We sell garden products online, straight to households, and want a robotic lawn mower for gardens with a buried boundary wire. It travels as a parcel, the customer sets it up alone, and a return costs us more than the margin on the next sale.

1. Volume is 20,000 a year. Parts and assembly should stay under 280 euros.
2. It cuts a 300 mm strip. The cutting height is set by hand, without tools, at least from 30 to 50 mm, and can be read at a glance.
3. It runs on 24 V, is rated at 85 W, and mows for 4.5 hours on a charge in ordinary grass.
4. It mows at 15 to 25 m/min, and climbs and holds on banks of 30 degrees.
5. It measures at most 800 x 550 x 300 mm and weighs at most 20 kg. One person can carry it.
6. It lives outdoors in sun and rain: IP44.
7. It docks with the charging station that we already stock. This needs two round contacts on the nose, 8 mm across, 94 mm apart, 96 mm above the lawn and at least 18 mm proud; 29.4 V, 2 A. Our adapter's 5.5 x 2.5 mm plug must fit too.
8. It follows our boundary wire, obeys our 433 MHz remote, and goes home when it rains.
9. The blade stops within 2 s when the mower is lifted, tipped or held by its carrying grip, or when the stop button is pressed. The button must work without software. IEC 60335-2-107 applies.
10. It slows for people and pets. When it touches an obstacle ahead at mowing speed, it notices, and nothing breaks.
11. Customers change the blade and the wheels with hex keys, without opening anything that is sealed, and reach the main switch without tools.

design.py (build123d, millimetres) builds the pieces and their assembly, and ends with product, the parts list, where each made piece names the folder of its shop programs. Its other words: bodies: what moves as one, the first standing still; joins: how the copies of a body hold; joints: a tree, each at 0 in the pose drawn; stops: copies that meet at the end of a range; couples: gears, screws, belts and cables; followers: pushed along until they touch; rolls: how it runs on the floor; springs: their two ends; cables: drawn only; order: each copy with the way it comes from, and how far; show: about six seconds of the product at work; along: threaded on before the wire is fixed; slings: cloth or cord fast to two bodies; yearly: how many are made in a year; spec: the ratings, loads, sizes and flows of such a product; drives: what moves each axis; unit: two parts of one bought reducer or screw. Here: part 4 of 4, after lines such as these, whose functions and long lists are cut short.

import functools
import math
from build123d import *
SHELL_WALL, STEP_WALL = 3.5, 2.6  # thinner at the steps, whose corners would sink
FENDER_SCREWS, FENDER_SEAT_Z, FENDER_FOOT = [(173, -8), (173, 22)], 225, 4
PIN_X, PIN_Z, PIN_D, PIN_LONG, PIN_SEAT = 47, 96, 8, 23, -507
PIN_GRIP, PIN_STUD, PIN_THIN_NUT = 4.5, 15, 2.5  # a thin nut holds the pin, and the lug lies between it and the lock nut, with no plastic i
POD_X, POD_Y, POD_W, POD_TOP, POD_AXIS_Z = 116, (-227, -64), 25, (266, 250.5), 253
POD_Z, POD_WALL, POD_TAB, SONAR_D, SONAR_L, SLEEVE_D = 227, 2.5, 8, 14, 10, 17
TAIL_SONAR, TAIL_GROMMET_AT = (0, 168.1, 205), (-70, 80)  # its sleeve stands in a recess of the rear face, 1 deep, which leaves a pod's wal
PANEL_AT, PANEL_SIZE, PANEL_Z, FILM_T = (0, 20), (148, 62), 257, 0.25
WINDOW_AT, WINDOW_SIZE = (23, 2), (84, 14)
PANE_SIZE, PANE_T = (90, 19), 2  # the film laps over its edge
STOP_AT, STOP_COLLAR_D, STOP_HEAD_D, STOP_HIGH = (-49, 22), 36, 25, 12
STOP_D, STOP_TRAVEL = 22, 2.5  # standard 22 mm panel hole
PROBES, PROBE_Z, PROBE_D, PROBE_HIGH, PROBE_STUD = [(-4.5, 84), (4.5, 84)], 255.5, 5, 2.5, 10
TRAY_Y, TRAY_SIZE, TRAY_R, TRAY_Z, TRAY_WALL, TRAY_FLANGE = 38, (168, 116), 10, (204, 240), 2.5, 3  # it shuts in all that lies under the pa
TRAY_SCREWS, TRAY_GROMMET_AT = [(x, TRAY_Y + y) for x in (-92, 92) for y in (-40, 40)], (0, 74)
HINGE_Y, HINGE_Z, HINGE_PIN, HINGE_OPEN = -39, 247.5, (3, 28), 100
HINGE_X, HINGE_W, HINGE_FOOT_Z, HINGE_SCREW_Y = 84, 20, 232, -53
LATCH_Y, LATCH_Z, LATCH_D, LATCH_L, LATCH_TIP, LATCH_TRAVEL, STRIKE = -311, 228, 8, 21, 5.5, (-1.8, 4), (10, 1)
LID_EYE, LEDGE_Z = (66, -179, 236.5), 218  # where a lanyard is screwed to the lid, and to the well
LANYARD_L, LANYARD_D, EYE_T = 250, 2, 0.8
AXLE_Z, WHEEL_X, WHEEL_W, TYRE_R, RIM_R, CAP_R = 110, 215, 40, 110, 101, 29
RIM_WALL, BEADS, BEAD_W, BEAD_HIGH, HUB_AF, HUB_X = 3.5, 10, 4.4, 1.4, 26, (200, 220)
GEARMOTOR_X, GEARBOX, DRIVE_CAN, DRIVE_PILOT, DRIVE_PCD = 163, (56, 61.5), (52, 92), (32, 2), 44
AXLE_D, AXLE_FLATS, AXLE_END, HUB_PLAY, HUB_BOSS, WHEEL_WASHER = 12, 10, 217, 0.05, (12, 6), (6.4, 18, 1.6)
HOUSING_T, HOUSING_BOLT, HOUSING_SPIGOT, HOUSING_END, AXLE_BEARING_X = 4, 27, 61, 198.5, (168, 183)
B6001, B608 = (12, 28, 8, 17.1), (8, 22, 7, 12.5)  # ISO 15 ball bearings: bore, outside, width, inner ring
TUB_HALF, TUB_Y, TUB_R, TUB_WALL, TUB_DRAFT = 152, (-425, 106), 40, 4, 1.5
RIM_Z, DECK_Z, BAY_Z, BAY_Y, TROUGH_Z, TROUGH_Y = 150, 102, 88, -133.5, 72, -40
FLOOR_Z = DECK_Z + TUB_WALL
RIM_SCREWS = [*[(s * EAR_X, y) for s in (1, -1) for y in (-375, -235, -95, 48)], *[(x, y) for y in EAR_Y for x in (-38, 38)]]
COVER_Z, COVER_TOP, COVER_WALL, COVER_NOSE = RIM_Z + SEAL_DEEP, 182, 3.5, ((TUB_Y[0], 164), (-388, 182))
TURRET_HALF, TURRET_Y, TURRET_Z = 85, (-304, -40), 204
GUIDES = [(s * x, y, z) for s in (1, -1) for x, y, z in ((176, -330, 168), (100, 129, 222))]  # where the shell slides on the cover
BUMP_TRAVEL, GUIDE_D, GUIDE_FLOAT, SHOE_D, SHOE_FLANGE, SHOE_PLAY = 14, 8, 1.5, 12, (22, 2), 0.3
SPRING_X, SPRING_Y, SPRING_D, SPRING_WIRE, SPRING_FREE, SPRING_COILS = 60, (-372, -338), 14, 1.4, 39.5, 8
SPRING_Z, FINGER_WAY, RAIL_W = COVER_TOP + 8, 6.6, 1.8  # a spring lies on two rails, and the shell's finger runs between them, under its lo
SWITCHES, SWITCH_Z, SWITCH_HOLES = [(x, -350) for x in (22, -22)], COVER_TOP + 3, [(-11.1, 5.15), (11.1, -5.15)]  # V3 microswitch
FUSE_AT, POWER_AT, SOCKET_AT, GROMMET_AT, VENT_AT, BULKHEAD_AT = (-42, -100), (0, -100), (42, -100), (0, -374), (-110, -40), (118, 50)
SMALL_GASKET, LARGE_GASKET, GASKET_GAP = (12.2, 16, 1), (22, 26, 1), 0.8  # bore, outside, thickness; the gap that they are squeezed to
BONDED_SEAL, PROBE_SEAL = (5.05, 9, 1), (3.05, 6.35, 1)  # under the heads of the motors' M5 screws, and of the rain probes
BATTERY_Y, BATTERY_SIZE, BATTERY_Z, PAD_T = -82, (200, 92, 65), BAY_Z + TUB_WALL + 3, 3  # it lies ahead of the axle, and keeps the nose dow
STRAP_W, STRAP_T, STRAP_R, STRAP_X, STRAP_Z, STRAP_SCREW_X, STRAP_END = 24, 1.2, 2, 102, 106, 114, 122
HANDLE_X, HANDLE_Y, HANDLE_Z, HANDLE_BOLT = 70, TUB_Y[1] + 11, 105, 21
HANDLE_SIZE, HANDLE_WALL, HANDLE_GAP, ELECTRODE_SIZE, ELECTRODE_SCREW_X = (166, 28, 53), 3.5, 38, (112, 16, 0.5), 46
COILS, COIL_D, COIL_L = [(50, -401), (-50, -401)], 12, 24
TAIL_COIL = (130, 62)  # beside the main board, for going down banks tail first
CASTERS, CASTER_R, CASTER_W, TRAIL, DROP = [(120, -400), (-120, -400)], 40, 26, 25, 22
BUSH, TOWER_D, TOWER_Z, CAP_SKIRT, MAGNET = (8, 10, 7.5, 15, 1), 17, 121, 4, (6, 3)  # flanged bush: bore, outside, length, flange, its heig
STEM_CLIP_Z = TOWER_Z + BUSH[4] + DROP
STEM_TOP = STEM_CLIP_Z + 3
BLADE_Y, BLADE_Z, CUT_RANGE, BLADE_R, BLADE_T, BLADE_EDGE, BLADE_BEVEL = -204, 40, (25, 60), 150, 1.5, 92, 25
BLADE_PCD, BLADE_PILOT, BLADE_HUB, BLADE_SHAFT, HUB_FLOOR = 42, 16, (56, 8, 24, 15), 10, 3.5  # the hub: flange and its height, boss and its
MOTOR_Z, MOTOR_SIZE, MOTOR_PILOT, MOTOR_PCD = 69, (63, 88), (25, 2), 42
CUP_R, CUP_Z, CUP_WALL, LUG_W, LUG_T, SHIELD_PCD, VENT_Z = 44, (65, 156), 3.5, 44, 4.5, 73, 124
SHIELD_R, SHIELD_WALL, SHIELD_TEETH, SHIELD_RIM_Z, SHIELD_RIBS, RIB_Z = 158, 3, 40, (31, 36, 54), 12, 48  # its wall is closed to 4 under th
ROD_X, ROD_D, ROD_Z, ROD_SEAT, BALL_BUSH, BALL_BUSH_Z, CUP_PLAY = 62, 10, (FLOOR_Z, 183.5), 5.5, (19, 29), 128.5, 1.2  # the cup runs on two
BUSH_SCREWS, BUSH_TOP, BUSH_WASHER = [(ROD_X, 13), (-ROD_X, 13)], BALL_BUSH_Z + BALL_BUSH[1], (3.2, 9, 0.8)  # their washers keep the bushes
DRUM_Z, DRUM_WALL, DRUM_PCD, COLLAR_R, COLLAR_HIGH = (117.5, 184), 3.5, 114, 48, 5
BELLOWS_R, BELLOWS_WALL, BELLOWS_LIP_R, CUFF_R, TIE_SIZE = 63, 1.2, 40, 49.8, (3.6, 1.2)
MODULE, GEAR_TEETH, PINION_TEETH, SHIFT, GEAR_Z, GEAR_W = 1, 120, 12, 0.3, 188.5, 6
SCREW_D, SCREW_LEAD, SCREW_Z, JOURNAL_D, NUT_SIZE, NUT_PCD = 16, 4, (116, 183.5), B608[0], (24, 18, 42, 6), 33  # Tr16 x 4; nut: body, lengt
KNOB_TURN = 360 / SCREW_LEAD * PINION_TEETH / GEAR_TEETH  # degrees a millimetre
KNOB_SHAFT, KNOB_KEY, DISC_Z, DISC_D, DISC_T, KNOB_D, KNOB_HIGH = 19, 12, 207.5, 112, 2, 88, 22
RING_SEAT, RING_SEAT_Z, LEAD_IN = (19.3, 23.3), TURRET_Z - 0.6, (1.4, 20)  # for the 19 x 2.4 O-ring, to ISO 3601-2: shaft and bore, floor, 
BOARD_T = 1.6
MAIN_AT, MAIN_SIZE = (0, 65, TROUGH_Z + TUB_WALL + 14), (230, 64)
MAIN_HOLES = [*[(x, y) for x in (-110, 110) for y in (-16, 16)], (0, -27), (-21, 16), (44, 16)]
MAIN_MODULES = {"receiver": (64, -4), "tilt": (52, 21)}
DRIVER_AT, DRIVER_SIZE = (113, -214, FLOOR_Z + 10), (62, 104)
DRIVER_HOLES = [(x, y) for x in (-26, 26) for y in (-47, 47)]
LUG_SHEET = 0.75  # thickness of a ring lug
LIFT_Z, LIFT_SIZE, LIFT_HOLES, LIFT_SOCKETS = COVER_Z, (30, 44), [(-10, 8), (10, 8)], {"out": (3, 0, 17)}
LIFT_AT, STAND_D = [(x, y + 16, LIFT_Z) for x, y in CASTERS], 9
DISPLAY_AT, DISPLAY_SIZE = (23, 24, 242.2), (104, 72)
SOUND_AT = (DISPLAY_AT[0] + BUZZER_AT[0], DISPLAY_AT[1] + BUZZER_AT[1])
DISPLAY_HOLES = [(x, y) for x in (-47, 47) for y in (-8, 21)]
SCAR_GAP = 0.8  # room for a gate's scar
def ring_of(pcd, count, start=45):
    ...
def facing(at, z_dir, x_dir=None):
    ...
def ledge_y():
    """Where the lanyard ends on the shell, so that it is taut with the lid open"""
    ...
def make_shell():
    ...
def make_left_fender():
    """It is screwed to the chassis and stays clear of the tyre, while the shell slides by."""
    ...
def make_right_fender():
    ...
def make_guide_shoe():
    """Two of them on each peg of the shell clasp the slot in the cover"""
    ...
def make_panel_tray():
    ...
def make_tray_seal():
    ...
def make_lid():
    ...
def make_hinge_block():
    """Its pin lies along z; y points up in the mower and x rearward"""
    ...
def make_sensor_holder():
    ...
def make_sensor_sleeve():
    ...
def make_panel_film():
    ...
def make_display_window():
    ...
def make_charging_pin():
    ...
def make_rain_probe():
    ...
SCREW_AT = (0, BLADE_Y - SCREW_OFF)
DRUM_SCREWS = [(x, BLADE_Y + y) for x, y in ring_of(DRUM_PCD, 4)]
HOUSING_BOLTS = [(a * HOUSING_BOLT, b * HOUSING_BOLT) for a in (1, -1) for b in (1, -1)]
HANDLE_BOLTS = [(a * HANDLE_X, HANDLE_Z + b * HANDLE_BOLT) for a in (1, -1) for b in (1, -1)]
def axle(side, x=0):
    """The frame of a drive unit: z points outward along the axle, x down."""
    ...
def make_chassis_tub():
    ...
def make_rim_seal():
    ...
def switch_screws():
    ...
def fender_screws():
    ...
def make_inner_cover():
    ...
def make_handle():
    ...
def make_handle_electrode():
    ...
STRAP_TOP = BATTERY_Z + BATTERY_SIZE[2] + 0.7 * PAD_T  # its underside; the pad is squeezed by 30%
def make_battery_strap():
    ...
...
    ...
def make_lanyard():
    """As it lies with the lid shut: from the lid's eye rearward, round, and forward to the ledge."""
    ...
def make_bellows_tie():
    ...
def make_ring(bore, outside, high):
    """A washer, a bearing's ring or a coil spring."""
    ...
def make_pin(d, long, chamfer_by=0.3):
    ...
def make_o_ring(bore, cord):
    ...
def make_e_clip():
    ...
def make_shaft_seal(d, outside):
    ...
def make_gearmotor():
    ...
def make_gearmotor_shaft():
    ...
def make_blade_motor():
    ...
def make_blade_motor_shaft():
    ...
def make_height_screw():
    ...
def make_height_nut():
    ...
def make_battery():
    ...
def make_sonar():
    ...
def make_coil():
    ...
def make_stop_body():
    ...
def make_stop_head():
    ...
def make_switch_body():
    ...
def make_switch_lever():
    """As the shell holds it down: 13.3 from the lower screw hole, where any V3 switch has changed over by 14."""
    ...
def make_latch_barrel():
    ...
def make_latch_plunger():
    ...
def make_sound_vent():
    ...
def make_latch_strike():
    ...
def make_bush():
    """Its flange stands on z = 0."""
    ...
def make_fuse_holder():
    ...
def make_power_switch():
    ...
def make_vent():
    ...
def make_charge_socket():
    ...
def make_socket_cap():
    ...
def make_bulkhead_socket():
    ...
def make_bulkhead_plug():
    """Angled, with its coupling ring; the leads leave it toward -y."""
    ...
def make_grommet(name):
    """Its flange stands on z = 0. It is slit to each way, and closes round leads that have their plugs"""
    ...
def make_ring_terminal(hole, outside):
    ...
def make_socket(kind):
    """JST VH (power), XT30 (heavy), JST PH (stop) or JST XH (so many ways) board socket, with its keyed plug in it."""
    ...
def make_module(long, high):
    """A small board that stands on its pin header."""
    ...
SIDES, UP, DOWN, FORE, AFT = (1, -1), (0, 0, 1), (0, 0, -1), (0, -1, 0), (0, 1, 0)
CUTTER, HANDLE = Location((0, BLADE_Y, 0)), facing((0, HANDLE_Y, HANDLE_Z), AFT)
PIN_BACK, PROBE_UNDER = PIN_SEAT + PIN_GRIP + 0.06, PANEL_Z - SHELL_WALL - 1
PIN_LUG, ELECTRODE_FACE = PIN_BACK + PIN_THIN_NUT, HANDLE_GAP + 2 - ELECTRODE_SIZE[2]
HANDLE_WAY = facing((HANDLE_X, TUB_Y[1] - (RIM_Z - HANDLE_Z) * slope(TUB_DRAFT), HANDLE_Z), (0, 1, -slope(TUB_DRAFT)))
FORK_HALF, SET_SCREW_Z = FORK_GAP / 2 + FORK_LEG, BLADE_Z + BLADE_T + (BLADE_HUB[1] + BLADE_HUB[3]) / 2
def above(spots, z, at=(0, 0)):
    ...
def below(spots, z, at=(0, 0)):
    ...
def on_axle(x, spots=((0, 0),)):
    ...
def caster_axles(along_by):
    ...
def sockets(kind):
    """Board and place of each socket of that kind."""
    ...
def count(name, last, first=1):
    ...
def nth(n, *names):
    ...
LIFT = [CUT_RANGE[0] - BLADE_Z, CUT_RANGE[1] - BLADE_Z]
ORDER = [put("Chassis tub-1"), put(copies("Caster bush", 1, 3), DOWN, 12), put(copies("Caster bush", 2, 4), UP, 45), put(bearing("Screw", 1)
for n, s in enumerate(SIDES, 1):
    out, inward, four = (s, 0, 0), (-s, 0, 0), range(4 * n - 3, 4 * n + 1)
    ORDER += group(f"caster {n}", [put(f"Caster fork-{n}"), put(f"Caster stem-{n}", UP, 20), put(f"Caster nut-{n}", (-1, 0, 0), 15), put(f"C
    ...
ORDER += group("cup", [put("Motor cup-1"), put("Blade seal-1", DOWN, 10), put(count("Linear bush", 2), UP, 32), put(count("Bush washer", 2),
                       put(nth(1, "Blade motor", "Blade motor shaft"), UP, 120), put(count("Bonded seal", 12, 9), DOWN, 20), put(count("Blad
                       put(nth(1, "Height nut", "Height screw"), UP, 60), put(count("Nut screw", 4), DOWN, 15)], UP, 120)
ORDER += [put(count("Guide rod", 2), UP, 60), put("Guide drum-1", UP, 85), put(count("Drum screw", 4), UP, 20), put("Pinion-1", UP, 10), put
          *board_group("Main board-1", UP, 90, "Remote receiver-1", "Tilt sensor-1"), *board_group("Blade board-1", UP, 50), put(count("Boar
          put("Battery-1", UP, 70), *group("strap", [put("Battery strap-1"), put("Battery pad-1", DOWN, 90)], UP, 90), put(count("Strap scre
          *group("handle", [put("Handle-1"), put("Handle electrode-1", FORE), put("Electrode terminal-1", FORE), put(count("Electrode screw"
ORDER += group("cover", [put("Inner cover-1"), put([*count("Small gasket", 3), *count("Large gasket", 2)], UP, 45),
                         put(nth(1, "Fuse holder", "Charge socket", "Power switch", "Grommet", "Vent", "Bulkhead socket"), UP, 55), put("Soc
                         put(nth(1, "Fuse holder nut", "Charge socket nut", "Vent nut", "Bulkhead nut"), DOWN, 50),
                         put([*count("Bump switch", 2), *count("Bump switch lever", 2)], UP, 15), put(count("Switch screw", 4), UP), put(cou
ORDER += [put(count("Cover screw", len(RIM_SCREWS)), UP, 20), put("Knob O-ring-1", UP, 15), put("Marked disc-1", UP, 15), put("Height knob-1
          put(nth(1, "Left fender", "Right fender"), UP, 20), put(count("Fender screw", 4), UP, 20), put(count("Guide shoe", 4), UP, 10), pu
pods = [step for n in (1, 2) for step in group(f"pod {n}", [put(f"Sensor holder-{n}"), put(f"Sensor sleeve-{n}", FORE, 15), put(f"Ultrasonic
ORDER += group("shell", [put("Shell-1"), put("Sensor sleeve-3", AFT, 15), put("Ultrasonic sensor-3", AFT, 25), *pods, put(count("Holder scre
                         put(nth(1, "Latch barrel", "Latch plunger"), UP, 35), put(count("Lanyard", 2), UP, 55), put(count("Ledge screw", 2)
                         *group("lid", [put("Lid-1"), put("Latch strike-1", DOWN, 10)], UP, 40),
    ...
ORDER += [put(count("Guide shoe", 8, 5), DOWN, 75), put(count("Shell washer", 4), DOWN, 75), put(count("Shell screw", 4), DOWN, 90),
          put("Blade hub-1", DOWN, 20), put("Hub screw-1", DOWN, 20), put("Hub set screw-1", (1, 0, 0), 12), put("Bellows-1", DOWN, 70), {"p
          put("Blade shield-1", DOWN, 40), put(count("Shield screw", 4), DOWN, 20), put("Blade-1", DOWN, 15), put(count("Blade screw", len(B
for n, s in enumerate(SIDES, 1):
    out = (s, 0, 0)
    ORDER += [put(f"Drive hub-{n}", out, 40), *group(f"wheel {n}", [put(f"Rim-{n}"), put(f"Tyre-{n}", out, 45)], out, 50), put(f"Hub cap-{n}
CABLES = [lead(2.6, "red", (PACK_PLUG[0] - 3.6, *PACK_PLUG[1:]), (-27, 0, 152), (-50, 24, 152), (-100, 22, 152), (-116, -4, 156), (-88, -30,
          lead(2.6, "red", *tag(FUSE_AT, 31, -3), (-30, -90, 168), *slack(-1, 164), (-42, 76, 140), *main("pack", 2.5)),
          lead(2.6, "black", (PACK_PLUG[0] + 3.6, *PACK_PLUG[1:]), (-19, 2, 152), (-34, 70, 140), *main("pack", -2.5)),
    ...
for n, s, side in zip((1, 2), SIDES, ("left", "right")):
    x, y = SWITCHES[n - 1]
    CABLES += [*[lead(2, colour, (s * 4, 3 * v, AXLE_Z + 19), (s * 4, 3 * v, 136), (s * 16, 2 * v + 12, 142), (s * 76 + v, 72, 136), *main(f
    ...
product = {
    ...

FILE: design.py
    "springs": [*[{"copy": f"Bumper spring-{n}", "from": ["shell", [s * SPRING_X, SPRING_Y[0], SPRING_Z]], "to": ["chassis", [s * SPRING_X, SPRING_Y[1], SPRING_Z]]} for n, s in enumerate(SIDES, 1)],
                # The bellows only follows the cutter, and is no working spring
                {"copy": "Bellows-1", "from": ["cutter", [0, BLADE_Y, CUP_Z[0]]], "to": ["chassis", [0, BLADE_Y, DECK_Z]]}],
    "slings": [[lanyard, "shell", "lid"] for lanyard in count("Lanyard", 2)],
    "drives": [*[{"joint": f"{side} wheel", "by": nth(n, "Gearmotor", "Gearmotor shaft"), "rated": 10, "peak": 15, "speed": 175, "brake": False} for n, side in ((1, "left"), (2, "right"))],
               {"joint": "blade", "by": ["Blade motor-1", "Blade motor shaft-1"], "rated": 0.155, "peak": 0.3, "speed": 24000, "brake": False}],
    "rolls": {"along": FORE, "wheels": [[f"{side} {joint}", f"{piece}-{n}"] for n, side in ((1, "left"), (2, "right")) for joint, piece in (("wheel", "Tyre"), ("caster wheel", "Caster wheel"))]},
    # Rails. Pack: 24 V 10 Ah, through the 15 A fuse to the main board, and from there through the power switch to all else; the peak is 13.3 A, on XT30 plugs, with plus on the pin that is marked so.
    # Stop loop: 24 V 0.05 A, through a 350 mA fuse of its own to the stop button, and from there to both relay coils and the blade board's 12 V.
    # Charge: 29.4 V 2 A from the nose pins or the socket, each through its own diode, and a 3 A fuse to the pack's side of the switch: it charges while switched off, and feeds nothing else.
    # Motor rail: 24 V 16 A, through the relay whose coil the stop button's closed contact feeds; with the relay open, 750 ohms pass enough for the wheel bridges to brake and too little to turn a motor.
    # Logic: 5 V 0.5 A, from the step-down converter; the display board has its own fuse.
    # Wheel motors (2.2 A, limited to 3.4 A): a DRV8874 each on the main board, which reports current and faults; red and black pairs, and three wires for each Hall sensor.
    # A wheel that slows, stalls or slips tells of a hit at the side or the tail.
    # Blade motor (3.3 A, limited to 6.4 A by a comparator): a MOSFET and a changeover relay of the blade board; pair with a slack loop. The stop button's contact feeds that coil too:
    # when it opens, or the controller lets go, the relay takes the motor off the rail and brakes it through 0.22 ohm, at 13 A. The motor's own fan cools it.
    # Lift boards (three wires), wire coils (blue and white), bump switches (grey pairs, closed while the shell is forward), handle electrode (green) and stop button (yellow): inputs of the main board,
    # which also carries tilt sensor and remote receiver.
    # Ultrasonic sensors (three cores) and rain probes (blue): inputs of the display board, which has 5 V and a serial line from the main board (four cores). It also carries the buzzer.
    # Display board, stop button and nose pins reach the main board through the bulkhead connector. No holding brakes.
    "cables": CABLES,
    "order": ORDER,
    "show": [{"move": {"lid": HINGE_OPEN}, "seconds": 0.8}, {"move": {"height knob": LIFT[0] * KNOB_TURN}, "seconds": 0.8}, {"move": {"lid": 0}, "seconds": 0.6},
             {"move": {"roll": 600, "blade": 3600}, "seconds": 2.4, "steady": True}, {"move": {"bump": BUMP_TRAVEL}, "seconds": 0.3},
             {"move": {"bump": 0, "left swivel.turn": 180, "right swivel.turn": -180}, "seconds": 0.5}, {"move": {"roll": 300, "blade": 5400}, "seconds": 1.2, "steady": True}],
    "spec": {"size": [480, 700, 270], "grams": 18000, "volts": 24, "watts": 85, "ip": 44, "run_hours": 4.5,
             "loads": [{"on": "Handle-1", "newtons": 180, "way": UP}, *[{"joint": f"{side} wheel", "newton_metres": 5.7} for side in ("left", "right")]]},
}

if __name__ == "__main__":
    def at(places, piece):
        return [place * piece for place in places]

    long_screw, short_screw, small_screw = make_tapping_screw(4.2, 16), make_tapping_screw(4.2, 13), make_tapping_screw(2.9, 9.5)
    clip, nut_m12, panel = make_e_clip(), make_nut(12, 14, 4), Location((*STOP_AT, PANEL_Z + FILM_T))
    motor_screw = make_machine_screw(5, 12, 8.5, 5, 4)
    pods = [*[facing((s * POD_X, POD_Y[0] + 3, POD_AXIS_Z), FORE) for s in SIDES], facing(TAIL_SONAR, AFT)]
    switches, rods, latch = above(SWITCHES, SWITCH_Z), [(s * ROD_X, BLADE_Y) for s in SIDES], Location((0, LATCH_Y, LATCH_Z))
    bulkhead, screw_bearing = Location((*BULKHEAD_AT, COVER_TOP)), Location((*SCREW_AT, SCREW_Z[0] - B608[2]))
    axle_bearings = [axle(s, x) for s in SIDES for x in AXLE_BEARING_X]
    under_towers = [(x, y, z - COVER_WALL - SHOE_PLAY) for x, y, z in GUIDES]
    board_screws = [place for spot, holes in ((MAIN_AT, MAIN_HOLES), (DRIVER_AT, DRIVER_HOLES), *((spot, LIFT_HOLES) for spot in LIFT_AT)) for place in above(holes, spot[2] + BOARD_T, spot)]
    assembly = Compound(children=[
        Location() * make_chassis_tub(),  # Chassis tub-1
        Location((0, 0, RIM_Z)) * make_rim_seal(),  # Rim seal-1
        Location() * make_inner_cover(),  # Inner cover-1
        *at(above(RIM_SCREWS, COVER_Z + COVER_WALL), long_screw),  # Cover screw
        Location() * make_shell(),  # Shell-1
        Location() * make_left_fender(),  # Left fender-1
        Location() * make_right_fender(),  # Right fender-1
        *at(above(fender_screws(), FENDER_SEAT_Z + FENDER_FOOT), long_screw),  # Fender screw

        *at([*map(Location, GUIDES), *[facing(spot, DOWN) for spot in under_towers]], make_guide_shoe()),  # Guide shoe
        *at([facing((x, y, z - SHOE_FLANGE[1]), DOWN) for x, y, z in under_towers], make_ring(4.3, 12, 1)),  # Shell washer
        *at([facing((x, y, z - SHOE_FLANGE[1] - 1), DOWN) for x, y, z in under_towers], long_screw),  # Shell screw
        *at([facing((s * SPRING_X, SPRING_Y[0], SPRING_Z), AFT) for s in SIDES], make_bumper_spring()),  # Bumper spring
        *at(switches, make_switch_body()),  # Bump switch
        *at(switches, make_switch_lever()),  # Bump switch lever
        *at(above(switch_screws(), SWITCH_Z + 10.3), make_tapping_screw(2.9, 19)),  # Switch screw
        Location() * make_lid(),  # Lid-1
        latch * make_latch_barrel(),  # Latch barrel-1
        latch * make_latch_plunger(),  # Latch plunger-1
        latch * Location((0, 0, LATCH_TIP)) * make_latch_strike(),  # Latch strike-1
        *at(above([(s * LID_EYE[0], 0) for s in SIDES], 0), make_lanyard()),  # Lanyard
        *at(below([(s * LID_EYE[0], LID_EYE[1]) for s in SIDES], LID_EYE[2] - EYE_T), small_screw),  # Lid screw
        *at(above([(s * LID_EYE[0], ledge_y()) for s in SIDES], LEDGE_Z + EYE_T), small_screw),  # Ledge screw
        *at([facing((s * HINGE_X, HINGE_Y, HINGE_Z), (1, 0, 0), AFT) for s in SIDES], make_hinge_block()),  # Hinge block
        *at([facing((s * (HINGE_X - HINGE_PIN[1] / 2), HINGE_Y, HINGE_Z), (s, 0, 0)) for s in SIDES], make_pin(*HINGE_PIN)),  # Hinge pin
        *at(below([(s * (HINGE_X + v), HINGE_SCREW_Y) for s in SIDES for v in (-5, 5)], HINGE_FOOT_Z), small_screw),  # Hinge screw
        *at(above([(s * POD_X, POD_Y[0]) for s in SIDES], POD_Z), make_sensor_holder()),  # Sensor holder
        *at(pods, make_sensor_sleeve()),  # Sensor sleeve
        *at(pods, make_sonar()),  # Ultrasonic sensor
        *at(below([(s * POD_X, y) for s in SIDES for y in (POD_Y[0] - POD_TAB, POD_Y[1] + POD_TAB)], POD_Z), small_screw),  # Holder screw
        Location((0, 0, PANEL_Z)) * make_panel_film(),  # Panel film-1
        Location((*WINDOW_AT, PANEL_Z - PANE_T)) * make_display_window(),  # Display window-1
        panel * make_stop_body(),  # Stop button-1
        panel * make_stop_head(),  # Stop button head-1
        facing((*STOP_AT, PANEL_Z - SHELL_WALL), DOWN) * make_nut(STOP_D, 26, 4),  # Stop button nut-1
        Location(DISPLAY_AT) * make_display_board(),  # Display board-1
        *at(below(DISPLAY_HOLES, DISPLAY_AT[2], DISPLAY_AT), small_screw),  # Display screw
        Location() * make_panel_tray(),  # Panel tray-1
        Location((0, 0, TRAY_Z[1])) * make_tray_seal(),  # Tray seal-1
        facing((*TRAY_GROMMET_AT, TRAY_Z[0]), DOWN) * make_grommet("Tray grommet"),  # Tray grommet-1
        facing((*TAIL_GROMMET_AT, TRAY_Z[0]), DOWN) * make_grommet("Sensor grommet"),  # Sensor grommet-1
        Location((*SOUND_AT, TRAY_Z[0] + TRAY_WALL)) * make_sound_vent(),  # Sound vent-1
        *at(below(TRAY_SCREWS, TRAY_Z[1] - TRAY_FLANGE), small_screw),  # Tray screw
        *at(above(PROBES, PROBE_Z), make_ring(*PROBE_SEAL)),  # Probe seal
        *at(above(PROBES, PROBE_Z + PROBE_SEAL[2]), make_rain_probe()),  # Rain probe
        *at([facing((x, y, PROBE_UNDER), DOWN, (x, 0, 0)) for x, y in PROBES], make_ring_terminal(3.2, 5.5)),  # Probe terminal
        *at(below(PROBES, PROBE_UNDER - LUG_SHEET), make_lock_nut(3, 5.5, 2.4, 4)),  # Probe nut
        *at([facing((s * PIN_X, PIN_SEAT, PIN_Z), FORE) for s in SIDES], make_charging_pin()),  # Charging pin
        *at([facing((s * PIN_X, PIN_BACK, PIN_Z), AFT) for s in SIDES], make_nut(5, 8, PIN_THIN_NUT)),  # Pin thin nut
        *at([facing((s * PIN_X, PIN_LUG, PIN_Z), AFT, (-s, 0, 0)) for s in SIDES], make_ring_terminal(5.3, 8)),  # Pin terminal
        *at([facing((s * PIN_X, PIN_LUG + LUG_SHEET, PIN_Z), AFT) for s in SIDES], make_lock_nut(5, 8, 4.7, 6.2)),  # Pin nut
        *at(on_axle(GEARMOTOR_X), make_gearmotor()),  # Gearmotor
        *at(on_axle(GEARMOTOR_X), make_gearmotor_shaft()),  # Gearmotor shaft
        *at(on_axle(GEARMOTOR_X), make_bearing_housing()),  # Bearing housing
        *at(on_axle(GEARMOTOR_X - 0.6), make_o_ring(HOUSING_SPIGOT, 1.5)),  # Housing O-ring
        *at([*on_axle(GEARMOTOR_X + HOUSING_T, ring_of(DRIVE_PCD, 4)), *below(ring_of(MOTOR_PCD, 4), CUP_Z[0], (0, BLADE_Y))], make_ring(*BONDED_SEAL)),  # Bonded seal
        *at(on_axle(GEARMOTOR_X + HOUSING_T + BONDED_SEAL[2], ring_of(DRIVE_PCD, 4)), motor_screw),  # Gearmotor screw
        *at(on_axle(GEARMOTOR_X + HOUSING_T, HOUSING_BOLTS), long_screw),  # Housing screw
        *at(axle_bearings, make_ring(B6001[3] + 0.5, B6001[1], B6001[2])),  # Axle bearing outer ring
        *at(axle_bearings, make_ring(B6001[0], B6001[3], B6001[2])),  # Axle bearing inner ring
        *at(on_axle(AXLE_BEARING_X[0] + B6001[2]), make_ring(24.6, B6001[1] - 0.2, AXLE_BEARING_X[1] - AXLE_BEARING_X[0] - B6001[2])),  # Axle spacer
        *at([facing((s * (HOUSING_END - 0.5), 0, AXLE_Z), (-s, 0, 0)) for s in SIDES], make_shaft_seal(AXLE_D, B6001[1])),  # Axle seal
        *at(on_axle(HUB_X[0]), make_drive_hub()),  # Drive hub
        *at(on_axle(WHEEL_X), make_rim()),  # Rim
        *at(on_axle(WHEEL_X), make_tyre()),  # Tyre
        *at(on_axle(HUB_X[1] + 3), make_hub_cap()),  # Hub cap
        *at(on_axle(HUB_X[1] + HUB_BOSS[1]), make_ring(*WHEEL_WASHER)),  # Wheel washer
        *at(on_axle(HUB_X[1] + HUB_BOSS[1] + WHEEL_WASHER[2]), make_machine_screw(6, 20, 10.5, 3.3, 4, 0.45)),  # Wheel screw
        *at([facing((x, y, z), way) for x, y in CASTERS for z, way in ((DECK_Z, DOWN), (TOWER_Z, UP))], make_bush()),  # Caster bush
        *at(above(CASTERS, 0), make_stem_cap()),  # Stem cap
        *at(above(CASTERS, 0), make_caster_stem()),  # Caster stem
        *at(above(CASTERS, 0), make_caster_fork()),  # Caster fork
        *at(caster_axles(0), make_caster_axle()),  # Caster axle
        *at(caster_axles(FORK_HALF), make_caster_wheel()),  # Caster wheel
        *at(caster_axles(AXLE_GRIP), make_lock_nut(6, 10, 5.2, 7.4)),  # Caster nut
        *at(above(CASTERS, STEM_CLIP_Z), clip),  # Stem clip
        *at(above(CASTERS, STEM_TOP), make_pin(*MAGNET, 0.2)),  # Lift magnet
        *at(map(Location, LIFT_AT), make_lift_board()),  # Lift board
        CUTTER * make_guide_drum(),  # Guide drum-1
        *at(above(DRUM_SCREWS, DRUM_Z[0] + 3), short_screw),  # Drum screw
        CUTTER * make_motor_cup(),  # Motor cup-1
        *at(above(rods, ROD_Z[0]), make_pin(ROD_D - 0.01, ROD_Z[1] - ROD_Z[0], 0.6)),  # Guide rod
        *at(above(rods, BALL_BUSH_Z), make_ring(ROD_D, *BALL_BUSH)),  # Linear bush
        *at(above(BUSH_SCREWS, BUSH_TOP, (0, BLADE_Y)), make_ring(*BUSH_WASHER)),  # Bush washer
        *at(above(BUSH_SCREWS, BUSH_TOP + BUSH_WASHER[2], (0, BLADE_Y)), small_screw),  # Bush screw
        Location((0, BLADE_Y, MOTOR_Z)) * make_blade_motor(),  # Blade motor-1
        Location((0, BLADE_Y, MOTOR_Z)) * make_blade_motor_shaft(),  # Blade motor shaft-1
        *at(below(ring_of(MOTOR_PCD, 4), CUP_Z[0] - BONDED_SEAL[2], (0, BLADE_Y)), motor_screw),  # Blade motor screw
        Location((0, BLADE_Y, CUP_Z[0] - 7)) * make_shaft_seal(BLADE_SHAFT, 22),  # Blade seal-1
        Location((0, BLADE_Y, CUP_Z[0])) * make_bellows(),  # Bellows-1
        Location((0, BLADE_Y, DECK_Z - TIE_SIZE[0] - 0.4)) * make_bellows_tie(),  # Bellows tie-1
        CUTTER * make_blade_shield(),  # Blade shield-1
        *at(below(ring_of(SHIELD_PCD, 4, 0), CUP_Z[0] - BELLOWS_WALL - SHIELD_WALL, (0, BLADE_Y)), make_tapping_screw(3.5, 13)),  # Shield screw
        Location((0, BLADE_Y, BLADE_Z + BLADE_T)) * make_blade_hub(),  # Blade hub-1
        facing((0, BLADE_Y, BLADE_Z), DOWN) * make_machine_screw(5, 16, 9.5, 2.75, 3, 0.45),  # Hub screw-1
        facing((BLADE_SHAFT / 2 + 7, BLADE_Y, SET_SCREW_Z), (1, 0, 0)) * make_set_screw(4, 8),  # Hub set screw-1
        Location((0, BLADE_Y, BLADE_Z)) * make_blade(),  # Blade-1
        *at(below(BLADE_SCREWS, BLADE_Z, (0, BLADE_Y)), make_machine_screw(5, 10, 9.5, 2.75, 3, 0.45)),  # Blade screw
        Location((*SCREW_AT, 0), 180 / PINION_TEETH) * make_height_screw(),  # Height screw-1
        screw_bearing * make_ring(B608[3] + 0.5, B608[1], B608[2]),  # Screw bearing outer ring-1
        screw_bearing * make_ring(B608[0], B608[3], B608[2]),  # Screw bearing inner ring-1
        Location((*SCREW_AT, CUP_Z[1])) * make_height_nut(),  # Height nut-1
        *at(below(ring_of(NUT_PCD, 4), CUP_Z[1] - LUG_T, SCREW_AT), make_machine_screw(4, 10, 7, 4, 3)),  # Nut screw
        Location((*SCREW_AT, GEAR_Z - 0.3), 180 / PINION_TEETH) * make_pinion(),  # Pinion-1
        CUTTER * make_height_gear(),  # Height gear-1
        Location((0, BLADE_Y, RING_SEAT_Z + 1.4)) * make_o_ring(KNOB_SHAFT, 2.4),  # Knob O-ring-1
        Location((0, BLADE_Y, DISC_Z)) * make_marked_disc(),  # Marked disc-1
        Location((0, BLADE_Y, DISC_Z + DISC_T + SCAR_GAP)) * make_height_knob(),  # Height knob-1
        Location((0, BLADE_Y, DISC_Z + DISC_T + SCAR_GAP + 9.3)) * short_screw,  # Knob screw-1
        Location((0, BATTERY_Y, BATTERY_Z)) * make_battery(),  # Battery-1
        Location((0, BATTERY_Y, STRAP_TOP - PAD_T)) * make_battery_pad(),  # Battery pad-1
        Location((0, BATTERY_Y, STRAP_Z)) * make_battery_strap(),  # Battery strap-1
        *at(above([(s * STRAP_SCREW_X, BATTERY_Y) for s in SIDES], STRAP_Z + STRAP_T), short_screw),  # Strap screw
        HANDLE * make_handle(),  # Handle-1
        *at([facing((x, HANDLE_Y + 4, z), AFT) for x, z in HANDLE_BOLTS], long_screw),  # Handle screw
        HANDLE * Location((0, 0, ELECTRODE_FACE)) * make_handle_electrode(),  # Handle electrode-1
        HANDLE * facing((ELECTRODE_SCREW_X, 0, ELECTRODE_FACE), DOWN) * make_ring_terminal(3.2, 5.5),  # Electrode terminal-1
        *at([HANDLE * facing((s * ELECTRODE_SCREW_X, 0, ELECTRODE_FACE - lug), DOWN) for s, lug in zip(SIDES, (LUG_SHEET, 0))], small_screw),  # Electrode screw
        Location(MAIN_AT) * make_main_board(),  # Main board-1
        Location(DRIVER_AT) * make_blade_board(),  # Blade board-1
        *at(board_screws, small_screw),  # Board screw
        *at(above([MAIN_MODULES["receiver"]], MAIN_AT[2] + BOARD_T, MAIN_AT), make_module(30, 16)),  # Remote receiver
        *at(above([MAIN_MODULES["tilt"]], MAIN_AT[2] + BOARD_T, MAIN_AT), make_module(16, 16)),  # Tilt sensor
        *at([place for _, place in sockets("power")], make_socket("power")),  # Power socket
        *at([place for _, place in sockets("heavy")], make_socket("heavy")),  # Heavy socket
        *at([place for _, place in sockets("stop")], make_socket("stop")),  # Stop socket
        *at([place for _, place in sockets(2)], make_socket(2)),  # Two-way socket
        *at([place for _, place in sockets(3)], make_socket(3)),  # Three-way socket
        *at([place for _, place in sockets(4)], make_socket(4)),  # Four-way socket
        *at([place for _, place in sockets(5)], make_socket(5)),  # Five-way socket
        *at([*above(COILS, FLOOR_Z), Location((*TAIL_COIL, TROUGH_Z + TUB_WALL))], make_coil()),  # Wire coil
        *at([*above((FUSE_AT, SOCKET_AT), TURRET_Z), Location((*VENT_AT, COVER_TOP))], make_ring(*SMALL_GASKET)),  # Small gasket
        *at([Location((*POWER_AT, TURRET_Z)), bulkhead, panel], make_ring(*LARGE_GASKET)),  # Large gasket
        Location((*FUSE_AT, TURRET_Z)) * make_fuse_holder(),  # Fuse holder-1
        facing((*FUSE_AT, TURRET_Z - COVER_WALL), DOWN) * nut_m12,  # Fuse holder nut-1
        Location((*POWER_AT, TURRET_Z)) * make_power_switch(),  # Power switch-1
        Location((*SOCKET_AT, TURRET_Z)) * make_charge_socket(),  # Charge socket-1
        facing((*SOCKET_AT, TURRET_Z - COVER_WALL), DOWN) * nut_m12,  # Charge socket nut-1
        Location((*VENT_AT, COVER_TOP)) * make_vent(),  # Vent-1
        facing((*VENT_AT, COVER_TOP - COVER_WALL), DOWN) * nut_m12,  # Vent nut-1
        Location((*SOCKET_AT, TURRET_Z)) * make_socket_cap(),  # Socket cap-1
        bulkhead * make_bulkhead_socket(),  # Bulkhead socket-1
        bulkhead * make_bulkhead_plug(),  # Bulkhead plug-1
        facing((*BULKHEAD_AT, COVER_TOP - COVER_WALL), DOWN) * make_nut(20, 24, 5),  # Bulkhead nut-1
        Location((*GROMMET_AT, COVER_TOP)) * make_grommet("Grommet"),  # Grommet-1
        HANDLE_WAY * make_grommet("Handle grommet"),  # Handle grommet-1
    ])
